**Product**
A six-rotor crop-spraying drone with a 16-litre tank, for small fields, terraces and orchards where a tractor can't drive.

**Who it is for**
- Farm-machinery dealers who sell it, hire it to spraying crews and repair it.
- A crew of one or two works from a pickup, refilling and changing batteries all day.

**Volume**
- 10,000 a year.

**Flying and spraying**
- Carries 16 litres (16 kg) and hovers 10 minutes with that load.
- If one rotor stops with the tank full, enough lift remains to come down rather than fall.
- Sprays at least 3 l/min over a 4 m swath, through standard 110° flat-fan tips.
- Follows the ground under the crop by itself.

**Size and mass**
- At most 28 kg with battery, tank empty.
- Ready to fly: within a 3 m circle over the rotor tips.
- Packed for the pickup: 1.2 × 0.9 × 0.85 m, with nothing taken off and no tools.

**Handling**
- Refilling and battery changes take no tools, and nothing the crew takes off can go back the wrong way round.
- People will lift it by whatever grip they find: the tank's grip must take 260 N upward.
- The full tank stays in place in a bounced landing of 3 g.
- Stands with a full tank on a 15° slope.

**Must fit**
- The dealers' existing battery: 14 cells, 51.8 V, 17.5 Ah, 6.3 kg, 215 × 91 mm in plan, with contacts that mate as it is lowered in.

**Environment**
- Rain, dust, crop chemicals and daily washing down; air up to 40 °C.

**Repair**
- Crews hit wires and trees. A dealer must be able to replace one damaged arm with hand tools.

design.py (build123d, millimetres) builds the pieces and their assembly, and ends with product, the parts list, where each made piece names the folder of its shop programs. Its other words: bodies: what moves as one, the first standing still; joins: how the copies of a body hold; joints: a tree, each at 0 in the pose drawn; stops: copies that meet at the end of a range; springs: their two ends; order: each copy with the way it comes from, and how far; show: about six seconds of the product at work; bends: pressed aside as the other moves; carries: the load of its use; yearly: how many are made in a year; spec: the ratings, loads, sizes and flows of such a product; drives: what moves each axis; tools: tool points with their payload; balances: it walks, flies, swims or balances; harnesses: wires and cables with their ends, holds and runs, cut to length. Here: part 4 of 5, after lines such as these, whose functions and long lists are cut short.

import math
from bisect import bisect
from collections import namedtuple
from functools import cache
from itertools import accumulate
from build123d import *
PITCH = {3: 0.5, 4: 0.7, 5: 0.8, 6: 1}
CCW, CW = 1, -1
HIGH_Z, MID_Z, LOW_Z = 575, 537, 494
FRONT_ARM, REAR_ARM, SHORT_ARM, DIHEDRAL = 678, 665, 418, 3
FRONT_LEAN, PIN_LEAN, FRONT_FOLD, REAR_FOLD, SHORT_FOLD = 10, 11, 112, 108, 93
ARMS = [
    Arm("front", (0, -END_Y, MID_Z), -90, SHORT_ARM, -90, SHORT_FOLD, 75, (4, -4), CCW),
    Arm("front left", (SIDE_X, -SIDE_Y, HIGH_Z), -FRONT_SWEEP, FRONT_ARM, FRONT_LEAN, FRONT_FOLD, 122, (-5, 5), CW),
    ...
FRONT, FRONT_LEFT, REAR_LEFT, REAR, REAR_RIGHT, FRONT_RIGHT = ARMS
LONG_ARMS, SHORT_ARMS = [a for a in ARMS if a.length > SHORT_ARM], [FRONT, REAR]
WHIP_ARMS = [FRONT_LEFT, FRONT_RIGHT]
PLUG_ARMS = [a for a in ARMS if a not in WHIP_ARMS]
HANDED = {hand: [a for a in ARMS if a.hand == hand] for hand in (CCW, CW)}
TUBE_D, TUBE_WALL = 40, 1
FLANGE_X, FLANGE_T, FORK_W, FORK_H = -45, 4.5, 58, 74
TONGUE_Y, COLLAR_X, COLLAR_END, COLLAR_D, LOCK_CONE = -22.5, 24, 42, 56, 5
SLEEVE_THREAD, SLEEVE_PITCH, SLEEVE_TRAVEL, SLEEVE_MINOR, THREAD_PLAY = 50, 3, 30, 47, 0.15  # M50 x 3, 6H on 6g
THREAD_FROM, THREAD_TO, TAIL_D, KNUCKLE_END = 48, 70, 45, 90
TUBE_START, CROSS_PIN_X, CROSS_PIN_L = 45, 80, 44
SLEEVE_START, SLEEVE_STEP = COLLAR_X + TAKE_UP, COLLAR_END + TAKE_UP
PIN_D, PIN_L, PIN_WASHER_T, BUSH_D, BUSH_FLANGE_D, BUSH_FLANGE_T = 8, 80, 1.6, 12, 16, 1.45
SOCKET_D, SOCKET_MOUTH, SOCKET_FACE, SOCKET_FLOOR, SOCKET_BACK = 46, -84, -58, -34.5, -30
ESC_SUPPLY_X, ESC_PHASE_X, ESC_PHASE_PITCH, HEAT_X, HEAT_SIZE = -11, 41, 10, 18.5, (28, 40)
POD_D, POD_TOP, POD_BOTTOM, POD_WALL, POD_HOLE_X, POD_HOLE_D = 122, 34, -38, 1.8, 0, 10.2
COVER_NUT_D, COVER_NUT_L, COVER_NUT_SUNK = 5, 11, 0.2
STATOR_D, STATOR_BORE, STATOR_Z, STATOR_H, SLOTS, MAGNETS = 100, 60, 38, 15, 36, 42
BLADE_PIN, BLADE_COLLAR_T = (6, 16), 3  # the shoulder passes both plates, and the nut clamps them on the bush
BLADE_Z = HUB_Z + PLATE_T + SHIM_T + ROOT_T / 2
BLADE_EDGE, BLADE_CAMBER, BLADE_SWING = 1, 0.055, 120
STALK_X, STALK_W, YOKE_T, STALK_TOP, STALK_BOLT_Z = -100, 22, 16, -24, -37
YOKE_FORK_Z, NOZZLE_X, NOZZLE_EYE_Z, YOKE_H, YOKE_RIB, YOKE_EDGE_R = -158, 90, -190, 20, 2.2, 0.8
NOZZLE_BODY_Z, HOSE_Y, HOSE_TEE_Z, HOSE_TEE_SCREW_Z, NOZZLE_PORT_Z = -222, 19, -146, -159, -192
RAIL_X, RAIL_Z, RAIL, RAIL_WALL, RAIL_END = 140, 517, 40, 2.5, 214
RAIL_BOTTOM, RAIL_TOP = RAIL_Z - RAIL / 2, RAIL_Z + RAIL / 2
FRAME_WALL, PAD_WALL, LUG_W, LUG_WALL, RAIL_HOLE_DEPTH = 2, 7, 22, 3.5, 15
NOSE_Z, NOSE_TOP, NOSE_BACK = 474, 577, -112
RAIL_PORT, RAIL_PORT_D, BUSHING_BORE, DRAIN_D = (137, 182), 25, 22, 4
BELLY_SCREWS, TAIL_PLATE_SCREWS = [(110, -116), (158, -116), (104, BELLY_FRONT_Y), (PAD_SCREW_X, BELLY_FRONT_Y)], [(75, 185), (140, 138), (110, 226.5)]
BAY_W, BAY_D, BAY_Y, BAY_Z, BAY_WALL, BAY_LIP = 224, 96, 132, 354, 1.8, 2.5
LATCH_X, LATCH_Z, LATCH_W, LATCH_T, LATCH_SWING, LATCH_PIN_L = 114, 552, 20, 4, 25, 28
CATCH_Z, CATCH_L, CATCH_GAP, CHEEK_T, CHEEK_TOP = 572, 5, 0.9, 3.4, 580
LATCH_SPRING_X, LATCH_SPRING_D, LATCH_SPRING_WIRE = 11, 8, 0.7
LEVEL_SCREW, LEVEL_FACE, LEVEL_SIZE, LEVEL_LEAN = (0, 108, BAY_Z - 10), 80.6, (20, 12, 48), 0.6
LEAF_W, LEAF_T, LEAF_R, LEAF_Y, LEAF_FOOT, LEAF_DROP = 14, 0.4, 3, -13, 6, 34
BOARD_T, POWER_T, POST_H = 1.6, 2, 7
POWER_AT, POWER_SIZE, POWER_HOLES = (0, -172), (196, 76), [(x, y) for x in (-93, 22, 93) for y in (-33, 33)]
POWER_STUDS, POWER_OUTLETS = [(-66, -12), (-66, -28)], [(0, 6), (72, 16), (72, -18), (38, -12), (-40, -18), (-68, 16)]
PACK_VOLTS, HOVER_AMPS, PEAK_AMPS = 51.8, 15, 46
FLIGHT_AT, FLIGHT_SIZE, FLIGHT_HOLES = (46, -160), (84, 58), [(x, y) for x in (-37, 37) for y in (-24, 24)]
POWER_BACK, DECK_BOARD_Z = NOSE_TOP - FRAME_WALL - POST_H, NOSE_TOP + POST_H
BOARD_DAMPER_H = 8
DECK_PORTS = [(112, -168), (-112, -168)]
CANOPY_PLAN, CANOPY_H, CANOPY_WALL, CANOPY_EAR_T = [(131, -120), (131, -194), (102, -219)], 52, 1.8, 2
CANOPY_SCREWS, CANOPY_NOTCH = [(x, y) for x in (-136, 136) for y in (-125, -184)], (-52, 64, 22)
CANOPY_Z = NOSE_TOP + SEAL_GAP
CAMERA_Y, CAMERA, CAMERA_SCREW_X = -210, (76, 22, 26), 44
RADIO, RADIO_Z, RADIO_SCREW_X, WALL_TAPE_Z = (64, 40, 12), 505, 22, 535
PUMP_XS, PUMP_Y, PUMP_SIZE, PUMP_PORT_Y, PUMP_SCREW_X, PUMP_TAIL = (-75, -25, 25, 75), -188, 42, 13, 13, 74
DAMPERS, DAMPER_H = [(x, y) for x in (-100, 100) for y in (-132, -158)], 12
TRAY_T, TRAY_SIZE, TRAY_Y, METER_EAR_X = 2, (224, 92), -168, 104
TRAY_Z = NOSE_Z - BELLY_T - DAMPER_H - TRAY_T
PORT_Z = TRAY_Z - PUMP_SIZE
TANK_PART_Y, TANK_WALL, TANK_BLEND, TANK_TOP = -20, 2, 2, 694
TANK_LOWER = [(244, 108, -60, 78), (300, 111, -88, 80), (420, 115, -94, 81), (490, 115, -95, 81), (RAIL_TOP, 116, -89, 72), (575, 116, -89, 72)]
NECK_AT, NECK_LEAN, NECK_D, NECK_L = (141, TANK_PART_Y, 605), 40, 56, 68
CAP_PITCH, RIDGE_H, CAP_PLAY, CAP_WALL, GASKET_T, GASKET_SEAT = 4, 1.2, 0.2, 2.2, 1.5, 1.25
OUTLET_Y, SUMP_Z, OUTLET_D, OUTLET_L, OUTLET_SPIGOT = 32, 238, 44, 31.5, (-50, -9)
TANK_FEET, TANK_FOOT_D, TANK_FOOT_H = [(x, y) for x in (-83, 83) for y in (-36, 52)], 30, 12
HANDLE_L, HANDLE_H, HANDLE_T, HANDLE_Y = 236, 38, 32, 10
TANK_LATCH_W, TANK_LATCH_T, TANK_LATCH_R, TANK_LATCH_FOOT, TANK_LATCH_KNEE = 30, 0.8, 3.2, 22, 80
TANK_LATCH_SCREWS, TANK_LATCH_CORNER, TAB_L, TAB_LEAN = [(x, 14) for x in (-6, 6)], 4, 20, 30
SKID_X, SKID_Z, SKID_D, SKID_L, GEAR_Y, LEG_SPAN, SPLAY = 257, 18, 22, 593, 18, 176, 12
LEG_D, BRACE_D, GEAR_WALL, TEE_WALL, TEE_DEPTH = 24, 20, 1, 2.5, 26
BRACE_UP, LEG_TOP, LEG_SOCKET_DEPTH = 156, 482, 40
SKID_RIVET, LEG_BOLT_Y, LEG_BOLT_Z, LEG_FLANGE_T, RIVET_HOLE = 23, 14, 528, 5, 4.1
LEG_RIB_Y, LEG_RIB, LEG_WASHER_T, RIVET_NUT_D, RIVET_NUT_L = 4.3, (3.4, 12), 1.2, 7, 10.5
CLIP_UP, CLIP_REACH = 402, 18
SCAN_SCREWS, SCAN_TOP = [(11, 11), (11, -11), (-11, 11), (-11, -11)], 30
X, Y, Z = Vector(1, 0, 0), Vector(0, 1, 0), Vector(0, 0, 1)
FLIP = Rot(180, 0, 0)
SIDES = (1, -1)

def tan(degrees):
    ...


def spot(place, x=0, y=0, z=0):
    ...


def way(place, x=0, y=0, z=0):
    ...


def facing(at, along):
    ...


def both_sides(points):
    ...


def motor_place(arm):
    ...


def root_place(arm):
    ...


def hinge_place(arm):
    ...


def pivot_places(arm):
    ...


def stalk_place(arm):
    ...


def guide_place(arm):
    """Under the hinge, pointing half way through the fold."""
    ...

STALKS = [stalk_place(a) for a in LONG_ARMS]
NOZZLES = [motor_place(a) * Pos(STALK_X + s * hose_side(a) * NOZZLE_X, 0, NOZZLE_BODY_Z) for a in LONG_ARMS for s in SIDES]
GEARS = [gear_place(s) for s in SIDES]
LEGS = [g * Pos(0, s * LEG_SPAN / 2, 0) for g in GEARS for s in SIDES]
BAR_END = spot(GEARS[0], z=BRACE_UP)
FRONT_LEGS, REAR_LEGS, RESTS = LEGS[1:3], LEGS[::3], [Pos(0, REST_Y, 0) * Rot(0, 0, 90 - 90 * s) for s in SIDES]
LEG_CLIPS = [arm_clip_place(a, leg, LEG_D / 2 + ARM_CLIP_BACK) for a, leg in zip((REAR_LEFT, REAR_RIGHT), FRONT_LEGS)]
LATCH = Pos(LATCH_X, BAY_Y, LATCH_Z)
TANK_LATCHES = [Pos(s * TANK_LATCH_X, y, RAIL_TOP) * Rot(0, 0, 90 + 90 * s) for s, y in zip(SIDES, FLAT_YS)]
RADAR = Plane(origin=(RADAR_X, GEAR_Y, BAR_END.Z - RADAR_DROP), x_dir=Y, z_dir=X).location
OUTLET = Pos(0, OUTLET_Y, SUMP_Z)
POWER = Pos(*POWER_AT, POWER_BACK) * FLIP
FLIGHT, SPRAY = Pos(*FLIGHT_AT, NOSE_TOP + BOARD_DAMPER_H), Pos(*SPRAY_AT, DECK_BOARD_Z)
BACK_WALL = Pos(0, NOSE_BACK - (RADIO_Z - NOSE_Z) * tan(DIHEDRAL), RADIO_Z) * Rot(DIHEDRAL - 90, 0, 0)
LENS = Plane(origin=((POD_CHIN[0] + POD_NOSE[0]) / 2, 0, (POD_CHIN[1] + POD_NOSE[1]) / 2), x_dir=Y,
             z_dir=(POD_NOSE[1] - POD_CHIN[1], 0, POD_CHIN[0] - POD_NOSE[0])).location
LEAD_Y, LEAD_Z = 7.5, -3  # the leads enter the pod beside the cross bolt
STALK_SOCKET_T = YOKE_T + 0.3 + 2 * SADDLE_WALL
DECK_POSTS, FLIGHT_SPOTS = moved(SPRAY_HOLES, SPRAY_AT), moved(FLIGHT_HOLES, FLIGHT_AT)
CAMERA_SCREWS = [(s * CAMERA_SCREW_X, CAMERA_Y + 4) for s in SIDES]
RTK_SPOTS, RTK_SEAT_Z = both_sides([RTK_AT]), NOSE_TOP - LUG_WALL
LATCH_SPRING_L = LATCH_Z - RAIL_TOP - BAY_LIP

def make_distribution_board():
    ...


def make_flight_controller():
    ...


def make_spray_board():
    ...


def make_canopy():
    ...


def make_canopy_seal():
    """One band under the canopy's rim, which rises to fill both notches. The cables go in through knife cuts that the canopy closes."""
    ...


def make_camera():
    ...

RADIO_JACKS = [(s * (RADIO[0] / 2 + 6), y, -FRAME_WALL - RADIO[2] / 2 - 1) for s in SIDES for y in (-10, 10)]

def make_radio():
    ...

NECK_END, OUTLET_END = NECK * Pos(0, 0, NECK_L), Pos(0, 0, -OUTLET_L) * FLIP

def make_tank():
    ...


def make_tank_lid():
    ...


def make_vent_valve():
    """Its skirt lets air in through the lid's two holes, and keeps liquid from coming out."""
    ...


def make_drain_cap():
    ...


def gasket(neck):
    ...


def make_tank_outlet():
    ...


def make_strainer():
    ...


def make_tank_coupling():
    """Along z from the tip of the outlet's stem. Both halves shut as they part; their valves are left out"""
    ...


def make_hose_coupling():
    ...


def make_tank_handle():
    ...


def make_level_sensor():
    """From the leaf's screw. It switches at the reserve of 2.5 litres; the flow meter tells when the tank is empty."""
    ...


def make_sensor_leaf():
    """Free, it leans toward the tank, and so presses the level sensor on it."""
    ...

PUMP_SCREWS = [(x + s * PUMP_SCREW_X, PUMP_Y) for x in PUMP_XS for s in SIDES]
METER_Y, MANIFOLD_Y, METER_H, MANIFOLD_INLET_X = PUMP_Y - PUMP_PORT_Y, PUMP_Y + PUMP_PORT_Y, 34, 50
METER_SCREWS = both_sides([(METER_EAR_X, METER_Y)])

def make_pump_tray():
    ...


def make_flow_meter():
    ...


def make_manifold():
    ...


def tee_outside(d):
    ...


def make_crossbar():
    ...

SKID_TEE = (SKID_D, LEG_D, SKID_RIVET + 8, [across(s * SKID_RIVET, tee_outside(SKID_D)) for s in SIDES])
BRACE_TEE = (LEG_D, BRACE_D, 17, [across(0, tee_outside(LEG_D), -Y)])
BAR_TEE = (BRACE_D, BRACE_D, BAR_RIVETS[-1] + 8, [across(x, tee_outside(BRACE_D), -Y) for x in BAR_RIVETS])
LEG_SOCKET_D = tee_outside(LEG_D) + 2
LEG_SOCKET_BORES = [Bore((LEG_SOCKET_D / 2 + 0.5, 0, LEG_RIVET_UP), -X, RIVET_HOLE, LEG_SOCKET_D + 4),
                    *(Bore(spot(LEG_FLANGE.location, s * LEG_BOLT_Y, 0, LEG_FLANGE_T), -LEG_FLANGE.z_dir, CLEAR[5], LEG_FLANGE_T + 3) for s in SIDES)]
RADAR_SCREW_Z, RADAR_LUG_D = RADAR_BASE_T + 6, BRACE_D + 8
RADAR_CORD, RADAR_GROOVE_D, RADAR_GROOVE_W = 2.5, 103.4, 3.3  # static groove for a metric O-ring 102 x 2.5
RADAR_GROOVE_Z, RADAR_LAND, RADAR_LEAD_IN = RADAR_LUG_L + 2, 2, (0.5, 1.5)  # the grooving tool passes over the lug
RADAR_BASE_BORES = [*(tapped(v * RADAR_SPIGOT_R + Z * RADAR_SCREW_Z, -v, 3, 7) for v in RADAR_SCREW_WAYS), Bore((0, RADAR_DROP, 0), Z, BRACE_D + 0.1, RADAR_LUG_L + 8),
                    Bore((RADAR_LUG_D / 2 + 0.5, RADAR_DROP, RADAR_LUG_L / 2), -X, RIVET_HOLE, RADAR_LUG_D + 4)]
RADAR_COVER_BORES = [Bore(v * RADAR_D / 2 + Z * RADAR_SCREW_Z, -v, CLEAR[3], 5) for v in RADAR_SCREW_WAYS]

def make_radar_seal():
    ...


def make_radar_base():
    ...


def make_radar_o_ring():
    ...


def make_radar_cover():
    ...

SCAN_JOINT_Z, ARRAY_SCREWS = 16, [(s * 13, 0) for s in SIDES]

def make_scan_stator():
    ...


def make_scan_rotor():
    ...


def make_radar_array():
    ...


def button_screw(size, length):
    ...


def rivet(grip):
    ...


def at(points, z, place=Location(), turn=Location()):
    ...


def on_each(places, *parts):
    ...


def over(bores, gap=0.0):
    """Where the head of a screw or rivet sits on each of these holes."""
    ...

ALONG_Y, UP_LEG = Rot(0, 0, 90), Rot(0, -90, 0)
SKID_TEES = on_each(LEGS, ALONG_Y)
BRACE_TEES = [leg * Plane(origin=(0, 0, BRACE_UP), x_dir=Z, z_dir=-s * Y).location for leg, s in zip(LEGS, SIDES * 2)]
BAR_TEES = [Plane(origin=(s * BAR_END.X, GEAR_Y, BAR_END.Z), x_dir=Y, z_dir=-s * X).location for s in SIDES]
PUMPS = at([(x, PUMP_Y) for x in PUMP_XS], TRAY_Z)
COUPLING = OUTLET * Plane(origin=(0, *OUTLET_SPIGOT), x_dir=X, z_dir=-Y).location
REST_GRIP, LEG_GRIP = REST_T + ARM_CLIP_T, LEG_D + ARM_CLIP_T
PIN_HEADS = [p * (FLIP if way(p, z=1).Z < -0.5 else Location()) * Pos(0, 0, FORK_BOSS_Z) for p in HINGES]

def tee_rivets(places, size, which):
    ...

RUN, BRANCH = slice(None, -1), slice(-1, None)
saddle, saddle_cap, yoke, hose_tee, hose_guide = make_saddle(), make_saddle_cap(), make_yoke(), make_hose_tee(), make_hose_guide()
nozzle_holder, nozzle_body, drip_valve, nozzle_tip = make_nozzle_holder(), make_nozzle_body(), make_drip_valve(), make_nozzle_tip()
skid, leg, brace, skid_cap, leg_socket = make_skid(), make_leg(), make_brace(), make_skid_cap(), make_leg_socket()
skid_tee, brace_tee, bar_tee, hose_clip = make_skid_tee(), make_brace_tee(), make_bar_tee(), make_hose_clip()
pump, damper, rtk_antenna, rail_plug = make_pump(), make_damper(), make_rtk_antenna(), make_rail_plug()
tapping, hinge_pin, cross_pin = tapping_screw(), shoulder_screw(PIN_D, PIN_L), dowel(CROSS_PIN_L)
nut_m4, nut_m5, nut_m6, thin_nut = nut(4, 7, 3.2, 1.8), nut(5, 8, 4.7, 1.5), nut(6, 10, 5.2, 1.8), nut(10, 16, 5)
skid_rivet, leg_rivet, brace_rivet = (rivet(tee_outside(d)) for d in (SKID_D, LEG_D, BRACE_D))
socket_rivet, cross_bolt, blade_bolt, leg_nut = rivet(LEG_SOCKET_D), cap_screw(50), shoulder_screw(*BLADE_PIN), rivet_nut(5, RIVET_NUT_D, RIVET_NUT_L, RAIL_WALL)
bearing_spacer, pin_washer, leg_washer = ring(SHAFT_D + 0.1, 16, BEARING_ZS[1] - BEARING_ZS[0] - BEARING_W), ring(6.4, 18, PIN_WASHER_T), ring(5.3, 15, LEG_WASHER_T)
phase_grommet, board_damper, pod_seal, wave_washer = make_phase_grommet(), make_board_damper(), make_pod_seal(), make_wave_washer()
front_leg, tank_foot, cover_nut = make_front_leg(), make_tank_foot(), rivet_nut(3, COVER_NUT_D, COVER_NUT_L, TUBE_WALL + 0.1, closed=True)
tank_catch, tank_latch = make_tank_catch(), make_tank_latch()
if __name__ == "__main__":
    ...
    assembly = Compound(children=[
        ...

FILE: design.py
        *[p * yoke for p in STALKS],  # Nozzle yoke
        *[p * facing((0, STALK_SOCKET_T / 2 + 0.02, STALK_BOLT_Z), Y) * button_screw(4, 30) for p in STALKS],  # Stalk bolt
        *[p * facing((0, -STALK_SOCKET_T / 2 - 0.02, STALK_BOLT_Z), -Y) * nut_m4 for p in STALKS],  # Stalk nut
        *[p * nozzle_holder for p in on_each(STALKS, *at(both_sides([(NOZZLE_X, 0)]), NOZZLE_EYE_Z))],  # Nozzle holder
        *[p * button_screw(4, 25) for p in on_each(STALKS, *(facing((s * NOZZLE_X, -YOKE_T / 2 - 4, NOZZLE_EYE_Z), -Y) for s in SIDES))],  # Nozzle screw
        *[p * nozzle_body for p in NOZZLES],  # Nozzle body
        *[p * drip_valve for p in NOZZLES],  # Drip valve
        *[p * nozzle_tip for p in NOZZLES],  # Nozzle tip
        *[guide_place(a) * hose_guide for a in WHIP_ARMS],  # Hose guide
        *[p * Pos(0, HOSE_Y, HOSE_TEE_Z) * hose_tee for p in STALKS],  # Hose tee
        *[p * facing((0, YOKE_T / 2 + 2, HOSE_TEE_SCREW_Z), Y) * tapping for p in STALKS],  # Tee screw

        POWER * make_distribution_board(),  # Distribution board-1
        *[p * button_screw(3, 6) for p in at(POWER_HOLES, POWER_T, POWER)],  # Distribution screw
        *[p * board_damper for p in at(FLIGHT_SPOTS, NOSE_TOP)],  # Board damper
        FLIGHT * make_flight_controller(),  # Flight controller-1
        *[p * button_screw(3, 5) for p in at(FLIGHT_HOLES, BOARD_T, FLIGHT)],  # Flight screw
        SPRAY * make_spray_board(),  # Spray board-1
        *[p * button_screw(3, 6) for p in at(DECK_POSTS, DECK_BOARD_Z + BOARD_T)],  # Deck screw
        BACK_WALL * make_radio(),  # Radio unit-1

        *[p * button_screw(3, 8) for p in at(both_sides([(RADIO_SCREW_X, 0)]), 0, BACK_WALL)],  # Radio screw
        *[p * rtk_antenna for p in at(RTK_SPOTS, NOSE_TOP)],  # RTK antenna
        *[p * thin_nut for p in at(RTK_SPOTS, RTK_SEAT_Z, turn=FLIP)],  # RTK nut
        Pos(0, CAMERA_Y, CANOPY_Z) * make_camera(),  # Camera-1
        *[p * button_screw(3, 8) for p in at(CAMERA_SCREWS, CANOPY_Z + 2)],  # Camera screw
        Location() * make_canopy(),  # Canopy-1
        Location() * make_canopy_seal(),  # Canopy seal-1
        *[p * button_screw(3, 8) for p in at(CANOPY_SCREWS, CANOPY_Z + CANOPY_EAR_T)],  # Canopy screw

        Location() * make_tank(),  # Tank-1
        NECK_END * make_tank_lid(),  # Tank lid-1
        NECK_END * make_vent_valve(),  # Vent valve-1
        NECK_END * gasket(NECK_D),  # Lid gasket-1
        Pos(0, HANDLE_Y, TANK_TOP) * make_tank_handle(),  # Tank handle-1
        OUTLET * make_tank_outlet(),  # Tank outlet-1
        *[p * tank_foot for p in at(TANK_FEET, TANK_LOWER[0][0])],  # Tank foot
        *[p * tank_catch for p in TANK_LATCHES],  # Tank catch
        *[p * tank_latch for p in TANK_LATCHES],  # Tank latch
        *[p * button_screw(4, 6) for p in on_each(TANK_LATCHES, *at(TANK_LATCH_SCREWS, TANK_LATCH_T))],  # Tank latch screw
        COUPLING * make_tank_coupling(),  # Tank coupling-1
        COUPLING * make_hose_coupling(),  # Hose coupling-1
        OUTLET * make_strainer(),  # Strainer-1
        OUTLET * OUTLET_END * make_drain_cap(),  # Drain cap-1
        OUTLET * OUTLET_END * gasket(OUTLET_D),  # Drain gasket-1
        Pos(*LEVEL_SCREW) * make_level_sensor(),  # Level sensor-1
        Pos(*LEVEL_SCREW) * make_sensor_leaf(),  # Sensor leaf-1
        Pos(*LEVEL_SCREW) * Pos(0, 0, -LEAF_T) * FLIP * tapping,  # Level screw-1
        Pos(0, 0, TRAY_Z) * make_pump_tray(),  # Pump tray-1
        *[p * damper for p in at(DAMPERS, TRAY_Z + TRAY_T)],  # Damper
        *[p * button_screw(4, 6) for p in at(DAMPERS, TRAY_Z, turn=FLIP) + at(DAMPERS, NOSE_Z)],  # Damper screw
        *[p * pump for p in PUMPS],  # Pump
        *[p * button_screw(4, 8) for p in at(PUMP_SCREWS + METER_SCREWS, TRAY_Z + TRAY_T)],  # Pump screw
        Pos(0, METER_Y, PORT_Z) * make_flow_meter(),  # Flow meter-1
        Pos(0, MANIFOLD_Y, PORT_Z) * make_manifold(),  # Manifold-1

        *[p * ALONG_Y * skid for p in GEARS],  # Skid
        *[p * skid_cap for p in on_each(GEARS, *(facing((0, s * SKID_L / 2, 0), s * Y) for s in SIDES))],  # Skid cap
        *[p * UP_LEG * leg for p in REAR_LEGS],  # Leg
        *[p * UP_LEG * front_leg for p in FRONT_LEGS],  # Front leg
        *[p * Pos(0, 0, BRACE_UP) * ALONG_Y * Rot(90, 0, 0) * brace for p in GEARS],  # Brace
        Pos(0, GEAR_Y, BAR_END.Z) * make_crossbar(),  # Crossbar-1
        *[p * skid_tee for p in SKID_TEES],  # Skid tee
        *[p * brace_tee for p in BRACE_TEES],  # Brace tee
        *[p * bar_tee for p in BAR_TEES],  # Bar tee
        *[p * leg_socket for p in LEGS],  # Leg socket
        *[p * Pos(0, 0, CLIP_UP) * hose_clip for p in LEGS],  # Hose clip
        *[p * skid_rivet for p in tee_rivets(SKID_TEES, SKID_TEE, RUN)],  # Skid rivet
        *[p * leg_rivet for p in tee_rivets(SKID_TEES, SKID_TEE, BRANCH) + tee_rivets(BRACE_TEES, BRACE_TEE, RUN)],  # Leg rivet
        *[p * brace_rivet for p in tee_rivets(BRACE_TEES, BRACE_TEE, BRANCH) + tee_rivets(BAR_TEES, BAR_TEE, slice(None))],  # Brace rivet
        *[p * socket_rivet for p in on_each(LEGS, *over(LEG_SOCKET_BORES[:1], 0.5))],  # Socket rivet
        *[p * leg_nut for p in on_each(LEGS, *over(LEG_SOCKET_BORES[1:], LEG_FLANGE_T))],  # Leg nut
        *[p * leg_washer for p in on_each(LEGS, *over(LEG_SOCKET_BORES[1:]))],  # Leg washer
        *[p * button_screw(5, 16) for p in on_each(LEGS, *over(LEG_SOCKET_BORES[1:], -LEG_WASHER_T))],  # Leg bolt

        RADAR * make_radar_base(),  # Radar base-1
        RADAR * make_radar_seal(),  # Radar seal-1
        RADAR * over(RADAR_BASE_BORES[-1:], 0.5)[0] * rivet(RADAR_LUG_D),  # Radar rivet-1
        RADAR * Pos(0, 0, RADAR_GROOVE_Z + RADAR_GROOVE_W / 2) * make_radar_o_ring(),  # Radar O-ring-1
        RADAR * make_radar_cover(),  # Radar cover-1
        *[RADAR * p * button_screw(3, 6) for p in over(RADAR_COVER_BORES, 0.08)],  # Radar cover screw
        RADAR * make_scan_stator(),  # Scan stator-1
        *[p * button_screw(3, 8) for p in at(SCAN_SCREWS, 0, RADAR, FLIP)],  # Scan screw
        RADAR * make_scan_rotor(),  # Scan rotor-1
        RADAR * make_radar_array(),  # Radar array-1
        *[p * button_screw(3, 8) for p in at(ARRAY_SCREWS, SCAN_TOP + 2, RADAR)],  # Array screw
    ])


# ---------------------------------------------------------------- pieces

def made(material, finish, *names, **more):
    return {n: {"folder": n.lower().replace(" ", "_"), "material": material, "finish": finish, **more} for n in names}


def bought(what, *names, **more):
    return {n: {"bought": what, **more} for n in names}


def screws(size, *names, **more):
    return bought(size, *names, finish="blackened steel", material="stainless steel 304", **more)


def locked(size, *names):
    return screws(f"{size} with locking patch", *names)


def thread(d, start, end, male=False, pitch=None):
    return {"male": male, "d": d, "pitch": pitch or PITCH[d], "from": list(Vector(start)), "to": list(Vector(end))}


def tapped_holes(d, points, z0, z1):
    return [thread(d, (x, y, z0), (x, y, z1)) for x, y in points]


CAST, NYLON = "aluminium A380", "PA6-GF30"
GRAPHITE, CHARCOAL, SLATE = "#3b3d42 paint", "#303236 plastic", "#4a4c50 plastic"
NOZZLE = "flat-fan spray nozzle 110-01 with clevis holder and its brass nut, anti-drip valve and bayonet cap"
MOTOR = "frameless outrunner motor 100 x 15, 75 rpm/V, 52 V 2400 W"
SCANNER = "brushless scan motor 42 mm 12 V 4 W with bearings, driver, angle sensor and slip ring"
BEARING = "ball bearing 6001 2RS C3, 12 x 28 x 8"
QUICK_COUPLING = "quick coupling with thumb latch, both halves self-closing, 12 mm push-in ports, FKM seals"
PIECES = {
    **made(CAST, GRAPHITE, "Front frame", "Rear frame", "Hinge base", "Motor mount", "Stator base", "Bell", "Hub spacer", "Radar base"),
    **made(CAST, GRAPHITE, "Knuckle", threads=[thread(SLEEVE_THREAD, X * THREAD_TO, X * THREAD_FROM, True, SLEEVE_PITCH)]),
    **made(NYLON, CHARCOAL, "Lock sleeve", threads=[thread(SLEEVE_THREAD, X * SLEEVE_STEP, X * (THREAD_TO + 2), False, SLEEVE_PITCH)]),
    **made("aluminium 7075-T6", "#55575b paint", "Short tube", "Front left tube", "Front right tube", "Rear left tube", "Rear right tube"),
    **made("aluminium 6061-T6", "#6d7078 paint", "Left rail", "Right rail"),
    **made("aluminium 6061-T6", "#2c2e31 paint", "Leg", "Front leg", "Brace", "Crossbar"),
    **made("aluminium 7075-T6", "#c4c0ba paint", "Skid"),
    **made("aluminium 5052-H32", GRAPHITE, "Belly plate", "Tail plate", "Pump tray"),
    **made("aluminium 6061-T6", GRAPHITE, "Hub plate"),
    **made(NYLON, CHARCOAL, "Lead cover", "Arm rest", "Battery latch", "Saddle", "Saddle cap", "Nozzle yoke", "Brace tee", "Bar tee", "Leg socket"),
    **made(NYLON, "#a9a6a0 plastic", "Skid tee"),
    **made(NYLON, SLATE, "Pod"),
    **made(NYLON, "#4b4741 plastic", "Battery bay"),
    **made(NYLON, "#858a92 plastic", "Blade CCW", "Blade CW"),
    **made("ASA", SLATE, "Canopy", "Radar cover"),
    **made("PC", "#d8d8cc plastic", "Lens"),
    **made("stainless steel 304", "stainless steel", "Latch spring"),
    **made("stainless spring steel 301", "stainless steel", "Sensor leaf", "Tank latch", flexible=True),
    **made("rubber EPDM", "black rubber", "Grommet", "Phase grommet", "Pod seal", "Canopy seal", "Fold buffer"),
    **made("rubber EPDM", "dark grey rubber", "Pod plug"),
    **made("rubber EPDM", "light grey rubber", "Skid cap"),
    **made("stainless steel 420", "stainless steel", "Shaft"),
    **made("sintered bronze", "bronze", "Blade bush", "Hinge bush"),
    **made("HDPE", "#f1e8c8 plastic", "Tank", "Tank outlet", "Tank catch"),
    **made("HDPE", "#c9c6bd plastic", "Tank handle"),
    **made("HDPE", "#a8a29c plastic", "Tank foot"),
    **made("PP", "#c9c1b2 plastic", "Tank lid"),
    **made("PP", "#a8a29c plastic", "Drain cap"),
    **made("FR4", "green plastic", "Speed controller", "Distribution board", "Flight controller", "Spray board"),
    **bought(MOTOR, "Stator", finish="copper", material="electrical steel M270-35A", grams=290),
    **bought(MOTOR, "Magnet ring", finish=GRAPHITE, material="mild steel S235", grams=125),
    **bought(BEARING, "Bearing outer", finish="steel", material="bearing steel 100Cr6", grams=15),
    **bought(BEARING, "Bearing inner", finish="steel", material="bearing steel 100Cr6", grams=7),
    **bought("wave washer 23 x 27.5 x 0.3, 2.5 high when free", "Wave washer", finish="blackened steel", material="spring steel", flexible=True),
    **bought("plastic-coated spring tool clip for 40 mm", "Arm clip", finish="black plastic", material="stainless spring steel 301", flexible=True),
    **bought("lithium battery pack 14S 51.8 V 17.5 Ah with switch, fuse, protection board, thermistor and CAN gauge", "Battery", finish=SLATE, material="PC", grams=6300),
    **bought("blind-mate battery socket, 2 floating power contacts 60 V 200 A, 300 A for 30 s, and 2 data contacts", "Battery socket", finish="black plastic", material="PBT-GF30", grams=45),
    **bought("self-adhesive thermal pad 28 x 40 x 2, 3 W/mK", "Thermal pad", finish="grey rubber", material="rubber"),
    **bought("2.4 GHz whip antenna, M10 x 1 stud", "Whip antenna", finish="black plastic", material="TPU", grams=14, threads=[thread(10, Z * 9, Z * 0, True, 1)]),
    **bought("helical RTK GNSS antenna, M10 x 1 stud", "RTK antenna", finish=SLATE, material="ASA", grams=35, threads=[thread(10, Z * -9, Z * 0, True, 1)]),
    **bought("radio link and dual RTK receiver module 12 V 6 W", "Radio unit", finish="aluminium", material="aluminium 6061-T6", grams=55, threads=tapped_holes(3, both_sides([(RADIO_SCREW_X, 0)]), -FRAME_WALL, -FRAME_WALL - 8)),
    **bought("sealed FPV camera with two lamps 12 V 4 W", "Camera", finish="black plastic", material="PC", grams=50),
    **bought("diaphragm pump 52 V 25 W, 1.2 l/min at 3 bar, 0.9 l/min at 4 bar", "Pump", finish="black plastic", material="PP", grams=200, threads=tapped_holes(4, both_sides([(PUMP_SCREW_X, 0)]), 0, -8)),
    **bought("four-channel electromagnetic flow meter 12 V 1 W with push-in ports", "Flow meter", finish=CHARCOAL, material="PP", grams=190, threads=tapped_holes(4, both_sides([(METER_EAR_X, 0)]), PUMP_SIZE, PUMP_SIZE - 8)),
    **bought("push-in manifold, 12 mm to 4 x 10 mm", "Manifold", finish="#cfc6ae plastic", material="acetal (POM)"),
    **bought("non-contact liquid level sensor 12 V 0.1 W", "Level sensor", finish="black plastic", material="ABS", grams=20),
    **bought("rubber vibration mount 15 x 12, M4 female both ends", "Damper", finish="black rubber", material="rubber NR", grams=6, threads=[thread(4, Z * 0, Z * 5.3), thread(4, Z * DAMPER_H, Z * (DAMPER_H - 5.3))]),
    **bought("rubber vibration mount 8 x 8, M3 male and female", "Board damper", finish="black rubber", material="silicone", grams=1.5,
             threads=[thread(3, Z * 0, Z * -6, True), thread(3, Z * BOARD_DAMPER_H, Z * (BOARD_DAMPER_H - 4.2))]),
    **bought("umbrella valve 14 mm", "Vent valve", finish="black rubber", material="rubber FKM"),
    **bought("flat gasket 49 x 59 x 1.5", "Lid gasket", finish="black rubber", material="rubber FKM"),
    **bought("flat gasket 37 x 47 x 1.5", "Drain gasket", finish="black rubber", material="rubber FKM"),
    **bought("strainer cartridge 27 mm, 100 mesh, with pull tab", "Strainer", finish="stainless steel", material="PP"),
    **bought(QUICK_COUPLING, "Tank coupling", "Hose coupling", finish="#cfc6ae plastic", material="acetal (POM)"),
    **bought(NOZZLE, "Nozzle holder", finish="black plastic", material="acetal (POM)", threads=[thread(4, Y * (YOKE_T / 2), Y * (YOKE_T / 2 + 4))]),
    **bought(NOZZLE, "Nozzle body", finish="#ee6f3c plastic", material="acetal (POM)", grams=18),
    **bought(NOZZLE, "Drip valve", finish=CHARCOAL, material="acetal (POM)"),
    **bought(NOZZLE, "Nozzle tip", finish="#ee6f3c plastic", material="acetal (POM)"),
    **bought("push-in tee 8 mm to 2 x 6 mm with fixing lug", "Hose tee", finish="black plastic", material="acetal (POM)"),
    **bought(SCANNER, "Scan stator", finish="black paint", material="aluminium 6061-T6", grams=50, threads=tapped_holes(3, SCAN_SCREWS, 2, 10)),
    **bought(SCANNER, "Scan rotor", finish="black paint", material="aluminium 6061-T6", grams=30, threads=tapped_holes(3, ARRAY_SCREWS, SCAN_TOP, SCAN_TOP - 7)),
    **bought("24 GHz radar antenna module 12 V 8 W", "Radar array", finish="green plastic", material="FR4", grams=110),
    **bought("crossed clip for 24 mm tube and 8 mm hose", "Hose clip", finish="black plastic", material="PA6"),
    **bought("self-adhesive stand-off clip for 8 mm hose", "Hose guide", finish="black plastic", material="PA6"),
    **bought("ribbed square tube plug 40 x 40", "Rail plug", finish="black plastic", material="LDPE"),
    **bought("ribbed push-in cable bushing 25 x 22", "Edge bushing", finish="black plastic", material="LDPE"),
    **bought("push-in cable seal for a 4 mm cable in a 10 mm hole", "Radar seal", finish="black rubber", material="rubber EPDM"),
    **bought("O-ring 102 x 2.5", "Radar O-ring", finish="black rubber", material="rubber EPDM"),
    **bought("PTFE washer 12.2 x 25 x 0.8", "Friction washer", finish="white plastic", material="PTFE"),
    **bought("washer DIN 7349 6.4 x 17 x 3", "Retainer washer", "Blade washer", finish="stainless steel", material="stainless steel 304"),
    **bought("washer ISO 7093 5.3 x 15 x 1.2", "Leg washer", finish="blackened steel", material="stainless steel 304"),
    **bought("ground inner-ring spacer 12 x 16 x 6", "Bearing spacer", finish="stainless steel", material="stainless steel 304"),
    **screws("shoulder screw ISO 7379 8 x 80 M6", "Hinge pin", threads=[thread(6, Z * -PIN_L, Z * (-PIN_L - 11), True)]),
    **screws("shoulder screw ISO 7379 6 x 16 M5", "Blade bolt", threads=[thread(5, Z * -BLADE_PIN[1], Z * (-BLADE_PIN[1] - 9.5), True)]),
    **screws("blind rivet nut M5, small head", "Leg nut", set=True, threads=[thread(5, Z * (-RAIL_WALL - 1.5), Z * -RIVET_NUT_L)]),
    **screws("closed-end blind rivet nut M3, small head", "Lead cover nut", set=True, threads=[thread(3, Z * (-TUBE_WALL - 1.6), Z * (1 - COVER_NUT_L))]),
    **bought(f"ISO2338 4x{CROSS_PIN_L}", "Cross pin"), **bought(f"ISO2338 4x{LATCH_PIN_L}", "Latch pin", finish="stainless steel", material="stainless steel 304"),
    **bought("INSERT M4x6", "Saddle insert"),
    **locked("ISO7380 M3x5", "Flight screw"), **locked("ISO7380 M3x6", "Controller screw", "Distribution screw", "Deck screw"),
    **locked("ISO7380 M3x8", "Belly screw", "Tail plate screw", "Radio screw", "Camera screw", "Canopy screw", "Array screw"),
    **screws("ISO7380 M3x6 with locking and sealing coat", "Radar cover screw"), **screws("ISO7380 M3x8 with locking patch and sealing coat under the head", "Scan screw"),
    **locked("ISO7380 M3x10", "Lead cover screw"), **locked("ISO7380 M4x16", "Pinch screw"),
    **locked("ISO7380 M4x6", "Damper screw", "Tank latch screw"), **locked("ISO7380 M4x8", "Pod screw", "Pump screw", "Rest screw"), **locked("ISO7380 M4x10", "Motor screw"),
    **locked("ISO7380 M4x12", "Saddle screw"), **locked("ISO7380 M4x22", "Hub screw"), **locked("ISO7380 M4x25", "Nozzle screw"), **locked("ISO4762 M4x50", "Cross bolt"),
    **locked("ISO7380 M5x12", "Rail screw", "Hinge screw"), **locked("ISO7380 M5x16", "Leg bolt"), **locked("ISO7380 M6x12", "Retainer screw"),
    **screws("ISO7380 M4x30", "Stalk bolt"), **screws("washer ISO 7093 6.4 x 18 x 1.6", "Hinge washer"),
    **screws("TAPPING 3.5x9.5", "Bay screw", "Socket screw", "Tee screw", "Level screw"),
    **screws("ISO10511 M4", "Stalk nut"), **screws("ISO7040 M5", "Blade nut"), **screws("ISO7040 M6", "Hinge nut"), **screws("ISO4035 M10x1", "Whip nut", "RTK nut"),
    **{name: {"bought": f"RIVET 4x{grip:g}", "material": "aluminium 5052-H32", "finish": "dark grey paint"} for name, grip in (
        ("Skid rivet", tee_outside(SKID_D)), ("Leg rivet", tee_outside(LEG_D)), ("Brace rivet", tee_outside(BRACE_D)), ("Socket rivet", LEG_SOCKET_D), ("Radar rivet", RADAR_LUG_D),
        ("Rest rivet", REST_GRIP), ("Clip rivet", LEG_GRIP))},
}


# ---------------------------------------------------------------- bodies, joins and joints

def copies(name, count, group=1):
    """The names of the group-th set of count copies."""
    return [f"{name}-{(group - 1) * count + k + 1}" for k in range(count)]


def sets(group, **counts):
    return [c for name, count in counts.items() for c in copies(name.replace("_", " "), count, group)]


def number(arm, among=ARMS):
    return among.index(arm) + 1


def tube_of(arm):
    return ["Short tube-1", "Front left tube-1", "Rear left tube-1", "Short tube-2", "Rear right tube-1", "Front right tube-1"][ARMS.index(arm)]


def blades_of(arm):
    return copies("Blade CCW" if arm.hand == CCW else "Blade CW", 2, number(arm, HANDED[arm.hand]))


def unlocked(arm):
    """Sleeve undone, hub across the arm and both blades folded back along it; the low rotors' blades point outboard, clear of the front hoses."""
    n, outboard = number(arm), math.copysign(18, arm.motor[0]) * (arm.motor[2] == LOW_Z)
    return {f"lock {n}": SLEEVE_OPEN, f"rotor {n}": 90 - outboard - arm.hub, f"blade {n}a": 90 - arm.lags[0], f"blade {n}b": -90 - arm.lags[1]}


def folded(arm):
    return unlocked(arm) | {f"fold {number(arm)}": arm.fold}


SLEEVE_OPEN, DECK_GROMMETS = SLEEVE_TRAVEL / SLEEVE_PITCH * 360, copies("Grommet", 2, len(ARMS) + 1)
BODIES = {"frame": ["Front frame-1"], "radar scanner": ["Scan rotor-1", "Radar array-1", *copies("Array screw", 2)]}
JOINTS = [{"name": "radar scan", "type": "hinge", "on": "frame", "moves": "radar scanner", "at": spot(RADAR), "axis": X}]
DRIVES = [{"joint": "radar scan", "by": ["Scan stator-1", "Scan rotor-1"], "rated": 0.05, "peak": 0.1, "speed": 5400, "brake": False}]
LEG_COPIES, CLIPPED = ["Leg-1", "Front leg-1", "Front leg-2", "Leg-2"], [*WHIP_ARMS, REAR_LEFT, REAR_RIGHT]
BODIES |= {"battery latch": ["Battery latch-1"], "battery": ["Battery-1"]}
JOINTS += [{"name": "battery latch", "type": "hinge", "on": "frame", "moves": "battery latch", "at": spot(LATCH), "axis": Y, "range": [0, LATCH_SWING]},
           {"name": "battery", "type": "slide", "on": "frame", "moves": "battery", "at": [0, BAY_Y, RAIL_TOP], "axis": Z, "range": [0, CHEEK_TOP - BAY_Z], "comes_out": True,
            "after": {"battery latch": LATCH_SWING}, "holds_by": "hand"}]
SPRINGS = [{"copy": "Latch spring-1", "from": ["frame", spot(LATCH, LATCH_SPRING_X, 0, -LATCH_SPRING_L)], "to": ["battery latch", spot(LATCH, LATCH_SPRING_X)]}]
BENDS = [[f"Arm clip-{k}", tube_of(arm)] for k, arm in enumerate(CLIPPED, 1)]  # each long arm ends its fold seated in its clip
STOPS = [{"joint": "battery latch", "at": 0, "between": ["Battery latch-1", "Battery bay-1"]}, {"joint": "battery latch", "at": LATCH_SWING, "between": ["Battery latch-1", "Left rail-1"]},
         {"joint": "battery", "at": 0, "between": ["Battery-1", "Battery bay-1"]},
         *({"joint": f"fold {number(arm)}", "at": arm.fold, "between": [f"Knuckle-{number(arm)}", f"Fold buffer-{k}"]} for k, arm in enumerate(SHORT_ARMS, 1))]
JOINS = [["Rail plug-1", "Left rail-1", "press"], ["Rail plug-2", "Right rail-1", "press"], ["Latch pin-1", "Battery bay-1", "press"],
         *([f"Edge bushing-{k}", wall, "press"] for k, wall in enumerate(("Front frame-1", "Front frame-1", "Left rail-1", "Right rail-1"), 1)),
         *([c, "Front frame-1", "snap"] for c in DECK_GROMMETS), ["Radar seal-1", "Radar base-1", "press"], ["Level sensor-1", "Sensor leaf-1", "glue"],
         *([foot, "Tank-1", "weld"] for foot in copies("Tank foot", 4)), ["Tank coupling-1", "Tank outlet-1", "press"], ["Canopy seal-1", "Front frame-1", "glue"],
         *([f"Fold buffer-{k}", f"Hinge base-{number(arm)}", "glue"] for k, arm in enumerate(SHORT_ARMS, 1)),
         ["Tank-1", "Left rail-1", "rests"], ["Tank-1", "Right rail-1", "rests"], ["Tank handle-1", "Tank-1", "weld"], ["Tank outlet-1", "Tank-1", "weld"],
         *([catch, "Tank-1", "weld"] for catch in copies("Tank catch", 2)), *([f"Tank catch-{k}", f"Tank latch-{k}", "snap"] for k in (1, 2)),
         ["Strainer-1", "Tank outlet-1", "snap"], ["Vent valve-1", "Tank lid-1", "snap"],
         *(["Manifold-1", pump, "press"] for pump in copies("Pump", 4)), *([f"Hose clip-{n}", leg, "clamp"] for n, leg in enumerate(LEG_COPIES, 1)),
         *([nut_copy, rail, "crimp"] for n, rail in enumerate(("Left rail-1", "Right rail-1"), 1) for nut_copy in copies("Leg nut", 4, n)),
         *([cap, f"Skid-{n}", "glue"] for n in (1, 2) for cap in copies("Skid cap", 2, n))]
CAPS = [("tank lid", "Tank lid-1", ["Lid gasket-1", "Vent valve-1"], NECK_END), ("drain cap", "Drain cap-1", ["Drain gasket-1"], OUTLET * OUTLET_END)]
for name, cap, seals, place in CAPS:
    BODIES[name] = [cap, *seals]
    JOINS += [[seals[0], cap, "press"]]
    JOINTS += [{"name": name, "type": "screw", "on": "frame", "moves": name, "at": spot(place), "axis": way(place, z=1), "pitch": CAP_PITCH, "range": [0, 1440], "comes_out": True}]

for n, arm in enumerate(ARMS, 1):
    hinge, motor, link = hinge_place(arm), motor_place(arm), f"{arm.name} arm"
    BODIES[link] = [tube_of(arm), f"Grommet-{n + 6}", *sets(n, Knuckle=1, Cross_pin=1, Hinge_pin=1, Hinge_washer=1, Hinge_nut=1, Lead_cover=1, Lead_cover_screw=2, Motor_mount=1, Phase_grommet=1, Cross_bolt=1, Speed_controller=1, Thermal_pad=1,
                                                            Controller_screw=4, Lead_cover_nut=2, Pinch_screw=1, Pod_seal=1, Wave_washer=1, Pod=1, Lens=1, Pod_screw=2, Stator_base=1, Motor_screw=4, Stator=1, Bearing_outer=2)]
    BODIES[f"sleeve {n}"] = [f"Lock sleeve-{n}"]
    BODIES[f"rotor {n}"] = sets(n, Bell=1, Magnet_ring=1, Shaft=1, Bearing_inner=2, Bearing_spacer=1, Retainer_washer=1, Retainer_screw=1, Hub_plate=2, Hub_spacer=1, Hub_screw=4, Friction_washer=4,
                                Blade_bush=2, Blade_washer=2, Blade_bolt=2, Blade_nut=2)
    JOINS += [[tube_of(arm), f"Knuckle-{n}", "glue"], [tube_of(arm), f"Motor mount-{n}", "clamp"], [f"Cross pin-{n}", f"Knuckle-{n}", "press"], [f"Lens-{n}", f"Pod-{n}", "glue"],
              [f"Thermal pad-{n}", f"Motor mount-{n}", "glue"], [f"Pod seal-{n}", f"Motor mount-{n}", "glue"], *([c, tube_of(arm), "crimp"] for c in copies("Lead cover nut", 2, n)),
              [f"Grommet-{n}", f"Hinge base-{n}", "snap"], [f"Grommet-{n + 6}", f"Motor mount-{n}", "snap"], [f"Phase grommet-{n}", f"Motor mount-{n}", "snap"],
              [f"Stator-{n}", f"Stator base-{n}", "glue"], [f"Magnet ring-{n}", f"Bell-{n}", "glue"], [f"Shaft-{n}", f"Bell-{n}", "press"],
              *([c, f"Hinge base-{n}", "press"] for c in copies("Hinge bush", 2, n)),
              [f"Bearing outer-{2 * n - 1}", f"Stator base-{n}", "press"], *([c, f"Shaft-{n}", "press"] for c in copies("Bearing inner", 2, n))]
    if arm in WHIP_ARMS:
        BODIES[link] += sets(number(arm, WHIP_ARMS), Whip_antenna=1, Whip_nut=1)
        JOINS += [[f"Hose guide-{number(arm, WHIP_ARMS)}", f"Hinge base-{n}", "glue"]]
    else:
        BODIES[link] += [plug := f"Pod plug-{number(arm, PLUG_ARMS)}"]
        JOINS += [[plug, f"Pod-{n}", "snap"]]
    if arm in LONG_ARMS:
        k = number(arm, LONG_ARMS)
        BODIES[link] += sets(k, Saddle=1, Saddle_cap=1, Saddle_insert=4, Saddle_screw=4, Nozzle_yoke=1, Stalk_bolt=1, Stalk_nut=1, Nozzle_holder=2, Nozzle_screw=2, Nozzle_body=2, Drip_valve=2, Nozzle_tip=2, Hose_tee=1, Tee_screw=1)
        JOINS += [[c, f"Saddle-{k}", "press"] for c in copies("Saddle insert", 4, k)]
    first = {FRONT_LEFT: folded(REAR_LEFT), FRONT_RIGHT: folded(REAR_RIGHT)}.get(arm, {})  # the rear arm of a side folds before the front one
    JOINTS += [{"name": f"fold {n}", "type": "hinge", "on": "frame", "moves": link, "at": spot(hinge), "axis": way(hinge, z=1), "range": [0, arm.fold],
                "after": first | unlocked(arm), "holds_by": [f"Lock sleeve-{n}", f"Hinge base-{n}"]},
               {"name": f"lock {n}", "type": "screw", "on": link, "moves": f"sleeve {n}", "at": spot(hinge, COLLAR_END), "axis": way(hinge, 1), "pitch": SLEEVE_PITCH, "range": [0, SLEEVE_OPEN], "comes_out": True},
               {"name": f"rotor {n}", "type": "hinge", "on": link, "moves": f"rotor {n}", "at": spot(motor, z=STATOR_Z), "axis": way(motor, z=1)}]
    STOPS += [{"joint": f"fold {n}", "at": end, "between": [f"Knuckle-{n}", f"Hinge base-{n}"]} for end in (0, FRONT_FOLD) if end <= arm.fold]
    DRIVES += [{"joint": f"rotor {n}", "by": [f"Stator-{n}", f"Magnet ring-{n}"], "rated": 3, "peak": 5.8, "speed": 3400 * 6, "brake": False}]
    for k, (blade, pivot, lag) in enumerate(zip(blades_of(arm), pivot_places(arm), arm.lags)):
        name = f"blade {n}{'ab'[k]}"
        BODIES[name] = [blade]
        JOINTS += [{"name": name, "type": "hinge", "on": f"rotor {n}", "moves": name, "at": spot(pivot, z=BLADE_Z), "axis": way(pivot, z=1), "range": [-BLADE_SWING - lag, BLADE_SWING - lag],
                    "holds_by": [f"Friction washer-{4 * n - 3 + 2 * k}", blade]}]


# ---------------------------------------------------------------- order of assembly

def put(names, source=None, travel=40):
    names = [names] if isinstance(names, str) else list(names)
    return {"put": names} if source is None else {"put": names, "from": source, "travel": travel}


def group(name, steps, source, travel=60):
    return [{"group": name, "steps": steps}, put("@" + name, source, travel)]


def one_by_one(name, places, travel=40, first=1):
    return [put(f"{name}-{k}", way(p, z=1), travel) for k, p in enumerate(places, first)]


def hinge_steps(arm):
    n, place = number(arm), hinge_place(arm)
    out, pin = way(place, 1), way(place, z=1)
    return [put(f"Hinge base-{n}", out), put(copies("Hinge screw", 4, n), out, 100),
            *(put(f"Fold buffer-{k}", out, 100) for k, a in enumerate(SHORT_ARMS, 1) if a is arm),
            *({"put": [bush], "path": [pin * (-12 * s), out * 70]} for bush, s in zip(copies("Hinge bush", 2, n), SIDES))]


def arm_steps(arm):
    n, place = number(arm), motor_place(arm)
    out, up, pin, over_pin = way(place, 1), way(place, z=1), way(hinge_place(arm), z=1), way(PIN_HEADS[n - 1], z=1)
    low, high = zip(copies("Bearing outer", 2, n), copies("Bearing inner", 2, n))
    rotor = [put(f"Bell-{n}"), put(f"Shaft-{n}", up, 50), put(f"Magnet ring-{n}", -up)]
    motor = [put(f"Stator base-{n}"), put(low, -up), put([f"Bearing spacer-{n}", f"Wave washer-{n}"], up), put(high, up), put(f"Stator-{n}", up), *group(f"bell {n}", rotor, up), put(f"Retainer washer-{n}", -up), put(f"Retainer screw-{n}", -up)]
    head = [put(f"Motor mount-{n}"), put(f"Grommet-{n + 6}", out, 100), put(f"Phase grommet-{n}", up), *group(f"motor {n}", motor, up), put(copies("Motor screw", 4, n), -up),
            put(f"Thermal pad-{n}", -up), put(f"Speed controller-{n}", -up, 60), put(copies("Controller screw", 4, n), -up)]
    steps = [put(tube_of(arm)), put(copies("Lead cover nut", 2, n), up), put(f"Knuckle-{n}", -out, 60), put(f"Cross pin-{n}", pin, 50), put(f"Lock sleeve-{n}", out, arm.length),
             *group(f"power unit {n}", head, out), put(f"Cross bolt-{n}", -up, 60), put(f"Pinch screw-{n}", way(place, y=1), 25)]
    return [*group(f"arm {n}", steps, out, 80), put(f"Hinge pin-{n}", over_pin, 100), put(f"Hinge washer-{n}", -over_pin), put(f"Hinge nut-{n}", -over_pin),
            {"put": [f"Grommet-{n}"], "path": [out * 20, way(hinge_place(arm), y=1) * 50]}]


def pod_steps(arm):
    n, place = number(arm), motor_place(arm)
    up = way(place, z=1)
    fitted = [put(f"Whip antenna-{(k := number(arm, WHIP_ARMS))}", -up), put(f"Whip nut-{k}", up, 80)] if arm in WHIP_ARMS else [put(f"Pod plug-{number(arm, PLUG_ARMS)}", -up)]
    return [put(f"Pod seal-{n}", -up, 80), *group(f"pod {n}", [put(f"Pod-{n}"), put(f"Lens-{n}", way(place * LENS, z=1)), *fitted], -up, 80), put(copies("Pod screw", 2, n), -up, 60),
            put(f"Lead cover-{n}", up), put(copies("Lead cover screw", 2, n), up)]


def nozzle_steps(arm):
    k, place = number(arm, LONG_ARMS), stalk_place(arm)
    up, side = way(place, z=1), way(place, y=1)
    yoke = [put(f"Nozzle yoke-{k}"), *(put(sets(j, Nozzle_holder=1, Nozzle_body=1, Drip_valve=1, Nozzle_tip=1), -up) for j in (2 * k - 1, 2 * k)),
            put(copies("Nozzle screw", 2, k), -side), put(f"Hose tee-{k}", side), put(f"Tee screw-{k}", side)]
    return [*group(f"saddle {k}", [put(f"Saddle-{k}"), put(copies("Saddle insert", 4, k), up)], -up), put(f"Saddle cap-{k}", up), put(copies("Saddle screw", 4, k), up),
            *group(f"yoke {k}", yoke, -up), put(f"Stalk bolt-{k}", side), put(f"Stalk nut-{k}", -side)]


def propeller_steps(arm):
    n, up = number(arm), way(motor_place(arm), z=1)
    (lower, upper), washers = copies("Hub plate", 2, n), copies("Friction washer", 4, n)
    steps = [put(lower), put(f"Hub spacer-{n}", up), put(copies("Blade bush", 2, n), up), put(washers[::2], up), put(blades_of(arm), up), put(washers[1::2], up), put(upper, up),
             put(copies("Blade washer", 2, n), up), put(copies("Blade bolt", 2, n), up), put(copies("Blade nut", 2, n), -up)]
    return [*group(f"propeller {n}", steps, up), put(copies("Hub screw", 4, n), up)]


def gear_side_steps(n):
    place = GEARS[n - 1]
    along, up = way(place, y=1), way(place, z=1)
    return [put(f"Brace-{n}"), put(f"Bar tee-{n}", along, 110), *(put(c, along * s) for c, s in zip(copies("Brace tee", 2, n), SIDES)), put(LEG_COPIES[2 * n - 2:2 * n], up, 180),
            put(copies("Skid tee", 2, n), -up), put(copies("Hose clip", 2, n), up, 100), put(copies("Leg socket", 2, n), up, 50), put(f"Skid-{n}", along, 440), *(put(c, along * s, 60) for c, s in zip(copies("Skid cap", 2, n), SIDES))]


RADAR_STEPS = [put("Radar base-1"), put(["Scan stator-1", "Scan rotor-1"], X), put([*copies("Scan screw", 4), "Radar seal-1"], -X), put("Radar array-1", X), put(copies("Array screw", 2), X, 110),
               put("Radar O-ring-1", X, 120), put("Radar cover-1", X, 140), *one_by_one("Radar cover screw", on_each([RADAR], *over(RADAR_COVER_BORES)), 15)]
GEAR_STEPS = [put("Crossbar-1"), *group("radar", RADAR_STEPS, -X, 160), *group("left gear", gear_side_steps(1), X), *group("right gear", gear_side_steps(2), -X),
              *one_by_one("Skid rivet", tee_rivets(SKID_TEES, SKID_TEE, RUN)), *one_by_one("Leg rivet", tee_rivets(SKID_TEES, SKID_TEE, BRANCH) + tee_rivets(BRACE_TEES, BRACE_TEE, RUN)),
              *one_by_one("Brace rivet", tee_rivets(BRACE_TEES, BRACE_TEE, BRANCH) + tee_rivets(BAR_TEES, BAR_TEE, slice(None))),
              *one_by_one("Socket rivet", on_each(LEGS, *over(LEG_SOCKET_BORES[:1]))), put("Radar rivet-1", Y),
              *(put(copy, way(p, 1)) for k, p in enumerate(LEG_CLIPS, 1) for copy in (f"Arm clip-{k + 2}", f"Clip rivet-{k}"))]
REST_STEPS = [step for k, s in enumerate(SIDES, 1)
              for step in (*group(f"arm rest {k}", [put(f"Arm rest-{k}"), put(f"Arm clip-{k}", X * s), put(f"Rest rivet-{k}", X * s, 60)], X * s), put(copies("Rest screw", 2, k), X * s))]
LATCH_STEPS = [{"put": ["Battery latch-1"], "path": [Z * 2.5, X * 12, Z * 70]}, put("Latch pin-1", Y), put("Latch spring-1", X)]
PUMP_STEPS = [put("Pump tray-1"), put(copies("Damper", 4), Z), put(copies("Damper screw", 4), -Z), put(copies("Pump", 4), -Z), put("Manifold-1", -Z), put("Flow meter-1", -Z, 60),
              put(copies("Pump screw", 10), Z), put("Belly plate-1", Z), put(copies("Damper screw", 4, 2), Z)]
TANK_STEPS = [put("Tank-1"), put("Tank handle-1", Z), *(put(f"Tank catch-{k}", way(p, y=1)) for k, p in enumerate(TANK_LATCHES, 1)),
              put(["Tank outlet-1", *copies("Tank foot", 4)], -Z), put(["Tank coupling-1", "Hose coupling-1"], -Y), put("Strainer-1", -Z),
              *(step for name, cap, seals, p in CAPS
                for step in ({"group": name, "steps": [put(cap), put(seals, way(p, z=-1))]}, put("@" + name, way(p, z=1), 20) | {"lead": CAP_PITCH, "at": spot(p)}))]
ORDER = [put("Front frame-1"), put(copies("Edge bushing", 2), way(BACK_WALL, z=1)), put(DECK_GROMMETS, Z), {"put": ["Left rail-1", "Right rail-1"], "path": [Z * 3, Y * 100]},
         put("Rear frame-1", -Z, 70), put(copies("Rail screw", 12), Z, 60), put(copies("Edge bushing", 2, 2), -Z, 90),
         *(put(copies("Leg nut", 4, n), X * s) for n, s in enumerate(SIDES, 1)),
         put("Distribution board-1", -Z, 110), put(copies("Distribution screw", 6), -Z, 110),
         {"put": ["Radio unit-1"], "path": [-Y * 6, -Z * 70]}, put(copies("Radio screw", 2), way(BACK_WALL, z=1)), put(copies("RTK antenna", 2), Z), put(copies("RTK nut", 2), -Z, 110),
         put("Battery socket-1", Z), put(copies("Socket screw", 2), Z), put(copies("Rail plug", 2), Y),
         *group("landing gear", GEAR_STEPS, -Z), *(put(copies(name, 4, n), X * s) for n, s in enumerate(SIDES, 1) for name in ("Leg washer", "Leg bolt")),
         *(step for a in ARMS for step in hinge_steps(a)), *(step for a in ARMS for step in arm_steps(a)), *(step for a in ARMS for step in pod_steps(a)),
         put(copies("Board damper", 4), Z), *group("camera", [put("Camera-1"), put("Canopy seal-1", -Y, 20)], Z), put(["Flight controller-1", "Spray board-1"], Z),
         put(copies("Deck screw", 4) + copies("Flight screw", 4) + copies("Camera screw", 2), Z),
         put("Tail plate-1", -Z), put(copies("Tail plate screw", 6), -Z), *group("pump unit", PUMP_STEPS, -Z, 45), put(copies("Belly screw", 2 * len(BELLY_SCREWS)), -Z, 11),
         *(put(f"Hose guide-{k}", way(root_place(a), z=-1)) for k, a in enumerate(WHIP_ARMS, 1)), *(step for a in LONG_ARMS for step in nozzle_steps(a)),
         put("Battery bay-1", Z, 220), put(copies("Bay screw", 4), Z), *group("level sensor", [put("Sensor leaf-1"), put("Level sensor-1", -Y)], -Z), put("Level screw-1", -Z), *REST_STEPS,
         put("Canopy-1", Z, 100), put(copies("Canopy screw", 4), Z), put(copies("Tank latch", 2), Z), put(copies("Tank latch screw", 4), Z),
         *group("tank", TANK_STEPS, Z, 450), put("Battery-1", Z, 380), *LATCH_STEPS,
         *(step for a in ARMS for step in propeller_steps(a))]


# ---------------------------------------------------------------- wiring and hoses
# Rails
#   VBAT   51.8 V from the pack, 90 A in loaded hover, 276 A for seconds: socket, AWG6 on ring lugs, distribution board, then a 50 A fuse, XT60 and AWG12 to each speed controller (15 A, 46 A peak)
#   VPUMP  51.8 V, fused at 4 A on the distribution board: spray board, whose four switches feed the pumps (0.5 A each)
#   +12V   three fused 1 A converters on the distribution board: flight controller (0.15 A), radio unit (0.5 A, and through a diode the flight controller's reserve), camera (0.35 A)
#          1.5 A from the spray board: radar (1 A), flow meter, level sensor
# Each motor hangs on the speed controller under it by three phase leads; it has no brake or encoder. The arm's leads are soldered to the controller on the bench and varnished;
# motor, mount, controller and leads are one unit, whose plugs are drawn through tube and hinge.
# CAN links flight controller, radio unit and speed controllers at 500 kbit/s, at which the star's echoes die in a twentieth of a bit; each controller also has a throttle pulse wire of its own.
# A second CAN pair, AUX, serves spray board, flow meter, radar and the pack's gauge. The level sensor has a switch input, the camera a video wire.
# The pack's own switch turns the aircraft on; the speed controllers stop when both commands cease.
# All boards are varnished; canopy and pods are sealed above, and what lies under them drains downward.

def on_board(board, ref, **more):
    return {"board": board, "ref": ref, **more}


def on_unit(copy, by, point, out, **more):
    return {"on": copy, "by": by, "at": point, "out": out, **more}


def tie(copy, point, along):
    return {"tie": copy, "at": point, "along": along}


def on_back_wall(x, z, d):
    return {"by": "tape", "on": "Front frame-1", "at": (x, NOSE_BACK - (z - NOSE_Z) * tan(DIHEDRAL) + d / 2 + 0.3, z), "along": way(BACK_WALL, y=1)}


def straight_wires(a, b, size, nets):
    return [[net, f"{a}.{k}", f"{b}.{k}", f"{size} {colour}", amps] for k, (net, colour, amps) in enumerate(nets, 1)]


def sensor_cable(nets, d):
    return [{"kind": f"{len(nets)}x0.14 cable", "d": d, "from": "board", "to": "unit", "cores": [[net, str(k), str(k), colour, amps] for k, (net, colour, amps) in enumerate(nets, 1)]}]


def feed(amps, plus="+12V"):
    return [(plus, "red", amps), ("GND", "black", amps)]


CAN = [("CANH", "white", 0.05), ("CANL", "blue", 0.05)]
AUX = [("AUXH", "white", 0.05), ("AUXL", "green", 0.05)]
VIDEO = [("VIDEO", "yellow", 0.02)]


def radio_jack(side, upper):
    return on_unit("Radio unit-1", "SMA", spot(BACK_WALL, *RADIO_JACKS[1 - side + (not upper)]), X * side, keyed="colour ring")


def arm_harness(arm):
    n, hinge, motor, side = number(arm), hinge_place(arm), motor_place(arm), -1 if arm.motor[0] < 0 else 1
    outlet, cut = spot(POWER, *POWER_OUTLETS[n - 1]), CUTS[f"Arm {n}"]
    rail = [(side * (RAIL_PORT[0] + (-4 if arm is REAR else 3)), RAIL_PORT[1], RAIL_BOTTOM - 2), *((side * {REAR: 132, REAR_LEFT: 146}.get(arm, 129), y, RAIL_Z - 3) for y in (155, 90, 20, -50, -100))]
    inside = {REAR: [(22, 203, 496), (60, 203, 466), (108, 197, 466), *rail], REAR_LEFT: rail, REAR_RIGHT: rail}.get(arm, [])
    fork = outlet + (Vector(side * 26, 0, -62) if arm is not FRONT else Vector(0, -26, -54))
    hung = f"Grommet-{n}"
    harness = {"name": f"Arm {n}", "after": f"Speed controller-{n}",
               "ends": {"power": on_board("Distribution board-1", f"J1{n}", keyed="numbered sleeve", after=hung), "bus": on_board("Distribution board-1", f"J2{n}", keyed="numbered sleeve", after=hung),
                        "esc": on_board(f"Speed controller-{n}", "J1"), "signals": on_board(f"Speed controller-{n}", "J3")},
               "holds": {"root": {"by": hung, "at": spot(hinge, FLANGE_X + 2), "along": way(hinge, 1), "after": hung},
                         "pod": {"by": f"Grommet-{n + 6}", "at": spot(motor, SOCKET_FLOOR + 2, LEAD_Y, LEAD_Z), "along": way(motor, 1)},
                         "fork": {"at": fork, "along": X if arm is not FRONT else Y}},
               "runs": [["esc", cut[0], "pod"], {"via": ["pod", cut[1], spot(motor, -arm.length / 2), spot(hinge, CROSS_PIN_X, -9), spot(hinge, 0, 10), "root"], "cover": "braid"},
                        {"via": ["root", cut[2], *inside, "fork"], "cover": "braid"}, ["fork", cut[3], "power"], {"via": ["fork", cut[4], "bus"], "cover": "twisted"}, {"via": ["pod", cut[5], "signals"], "cover": "twisted"}],
               # the three signal wires are twisted together from end to end, under the braid too
               "wires": [[f"VARM{n}>VBAT", "power.2", "esc.1", "AWG12 red silicone", HOVER_AMPS], ["GND", "power.1", "esc.2", "AWG12 black silicone", HOVER_AMPS],
                         *([net, f"bus.{k}", f"signals.{k}", f"AWG26 {colour} silicone", amps] for k, (net, colour, amps) in enumerate([*CAN, (f"PWM{n}>PWM", "orange", 0.01)], 1))]}
    if arm in WHIP_ARMS:
        harness["ends"] |= {"radio": radio_jack(side, False) | {"after": hung},
                            "whip": on_unit(f"Whip antenna-{number(arm, WHIP_ARMS)}", "U.FL", spot(motor, POD_HOLE_X, 0, POD_BOTTOM + 9), way(motor, z=1), exit=way(motor, 1))}
        harness["runs"] += [["fork", cut[6], (side * 72, -150, 492), "radio"], ["pod", cut[7], spot(motor, -11, 2, -8), spot(motor, 12, 4, -8), spot(motor, 24, 4, -18), "whip"]]
        harness["cables"] = [{"kind": "coax", "d": 1.13, "from": "radio", "to": "whip"}]
    return harness


def phase_harness(arm):
    n, motor = number(arm), motor_place(arm)
    return {"name": f"Phase leads {n}", "after": f"Speed controller-{n}",
            "ends": {"motor": on_unit(f"Stator-{n}", "lead", spot(motor, ESC_PHASE_X, 0, STATOR_Z - 3.6), way(motor, z=-1), row=way(motor, y=-1), pitch=ESC_PHASE_PITCH),
                     "esc": on_board(f"Speed controller-{n}", "J2", out=way(motor, z=1))},
            "runs": [{"via": ["motor", CUTS["Phase leads"][0], "esc"], "dressed": True}], "wires": straight_wires("motor", "esc", "AWG12", [(f"PHASE_{p}", "black silicone", 20) for p in "UVW"])}


def link(name, after, a, b, size, nets, points=()):
    return {"name": name, "after": after, "ends": {"a": a, "b": b}, "runs": [{"via": ["a", CUTS[name][0], *points, "b"], "cover": "twisted"}], "wires": straight_wires("a", "b", size, nets)}


def through_deck(side):
    x, y = DECK_PORTS[side < 0]
    return [(x - side * 10, y, POWER_BACK - 28), (x, y, NOSE_TOP), (x - side * 12, y, NOSE_TOP + 34)]
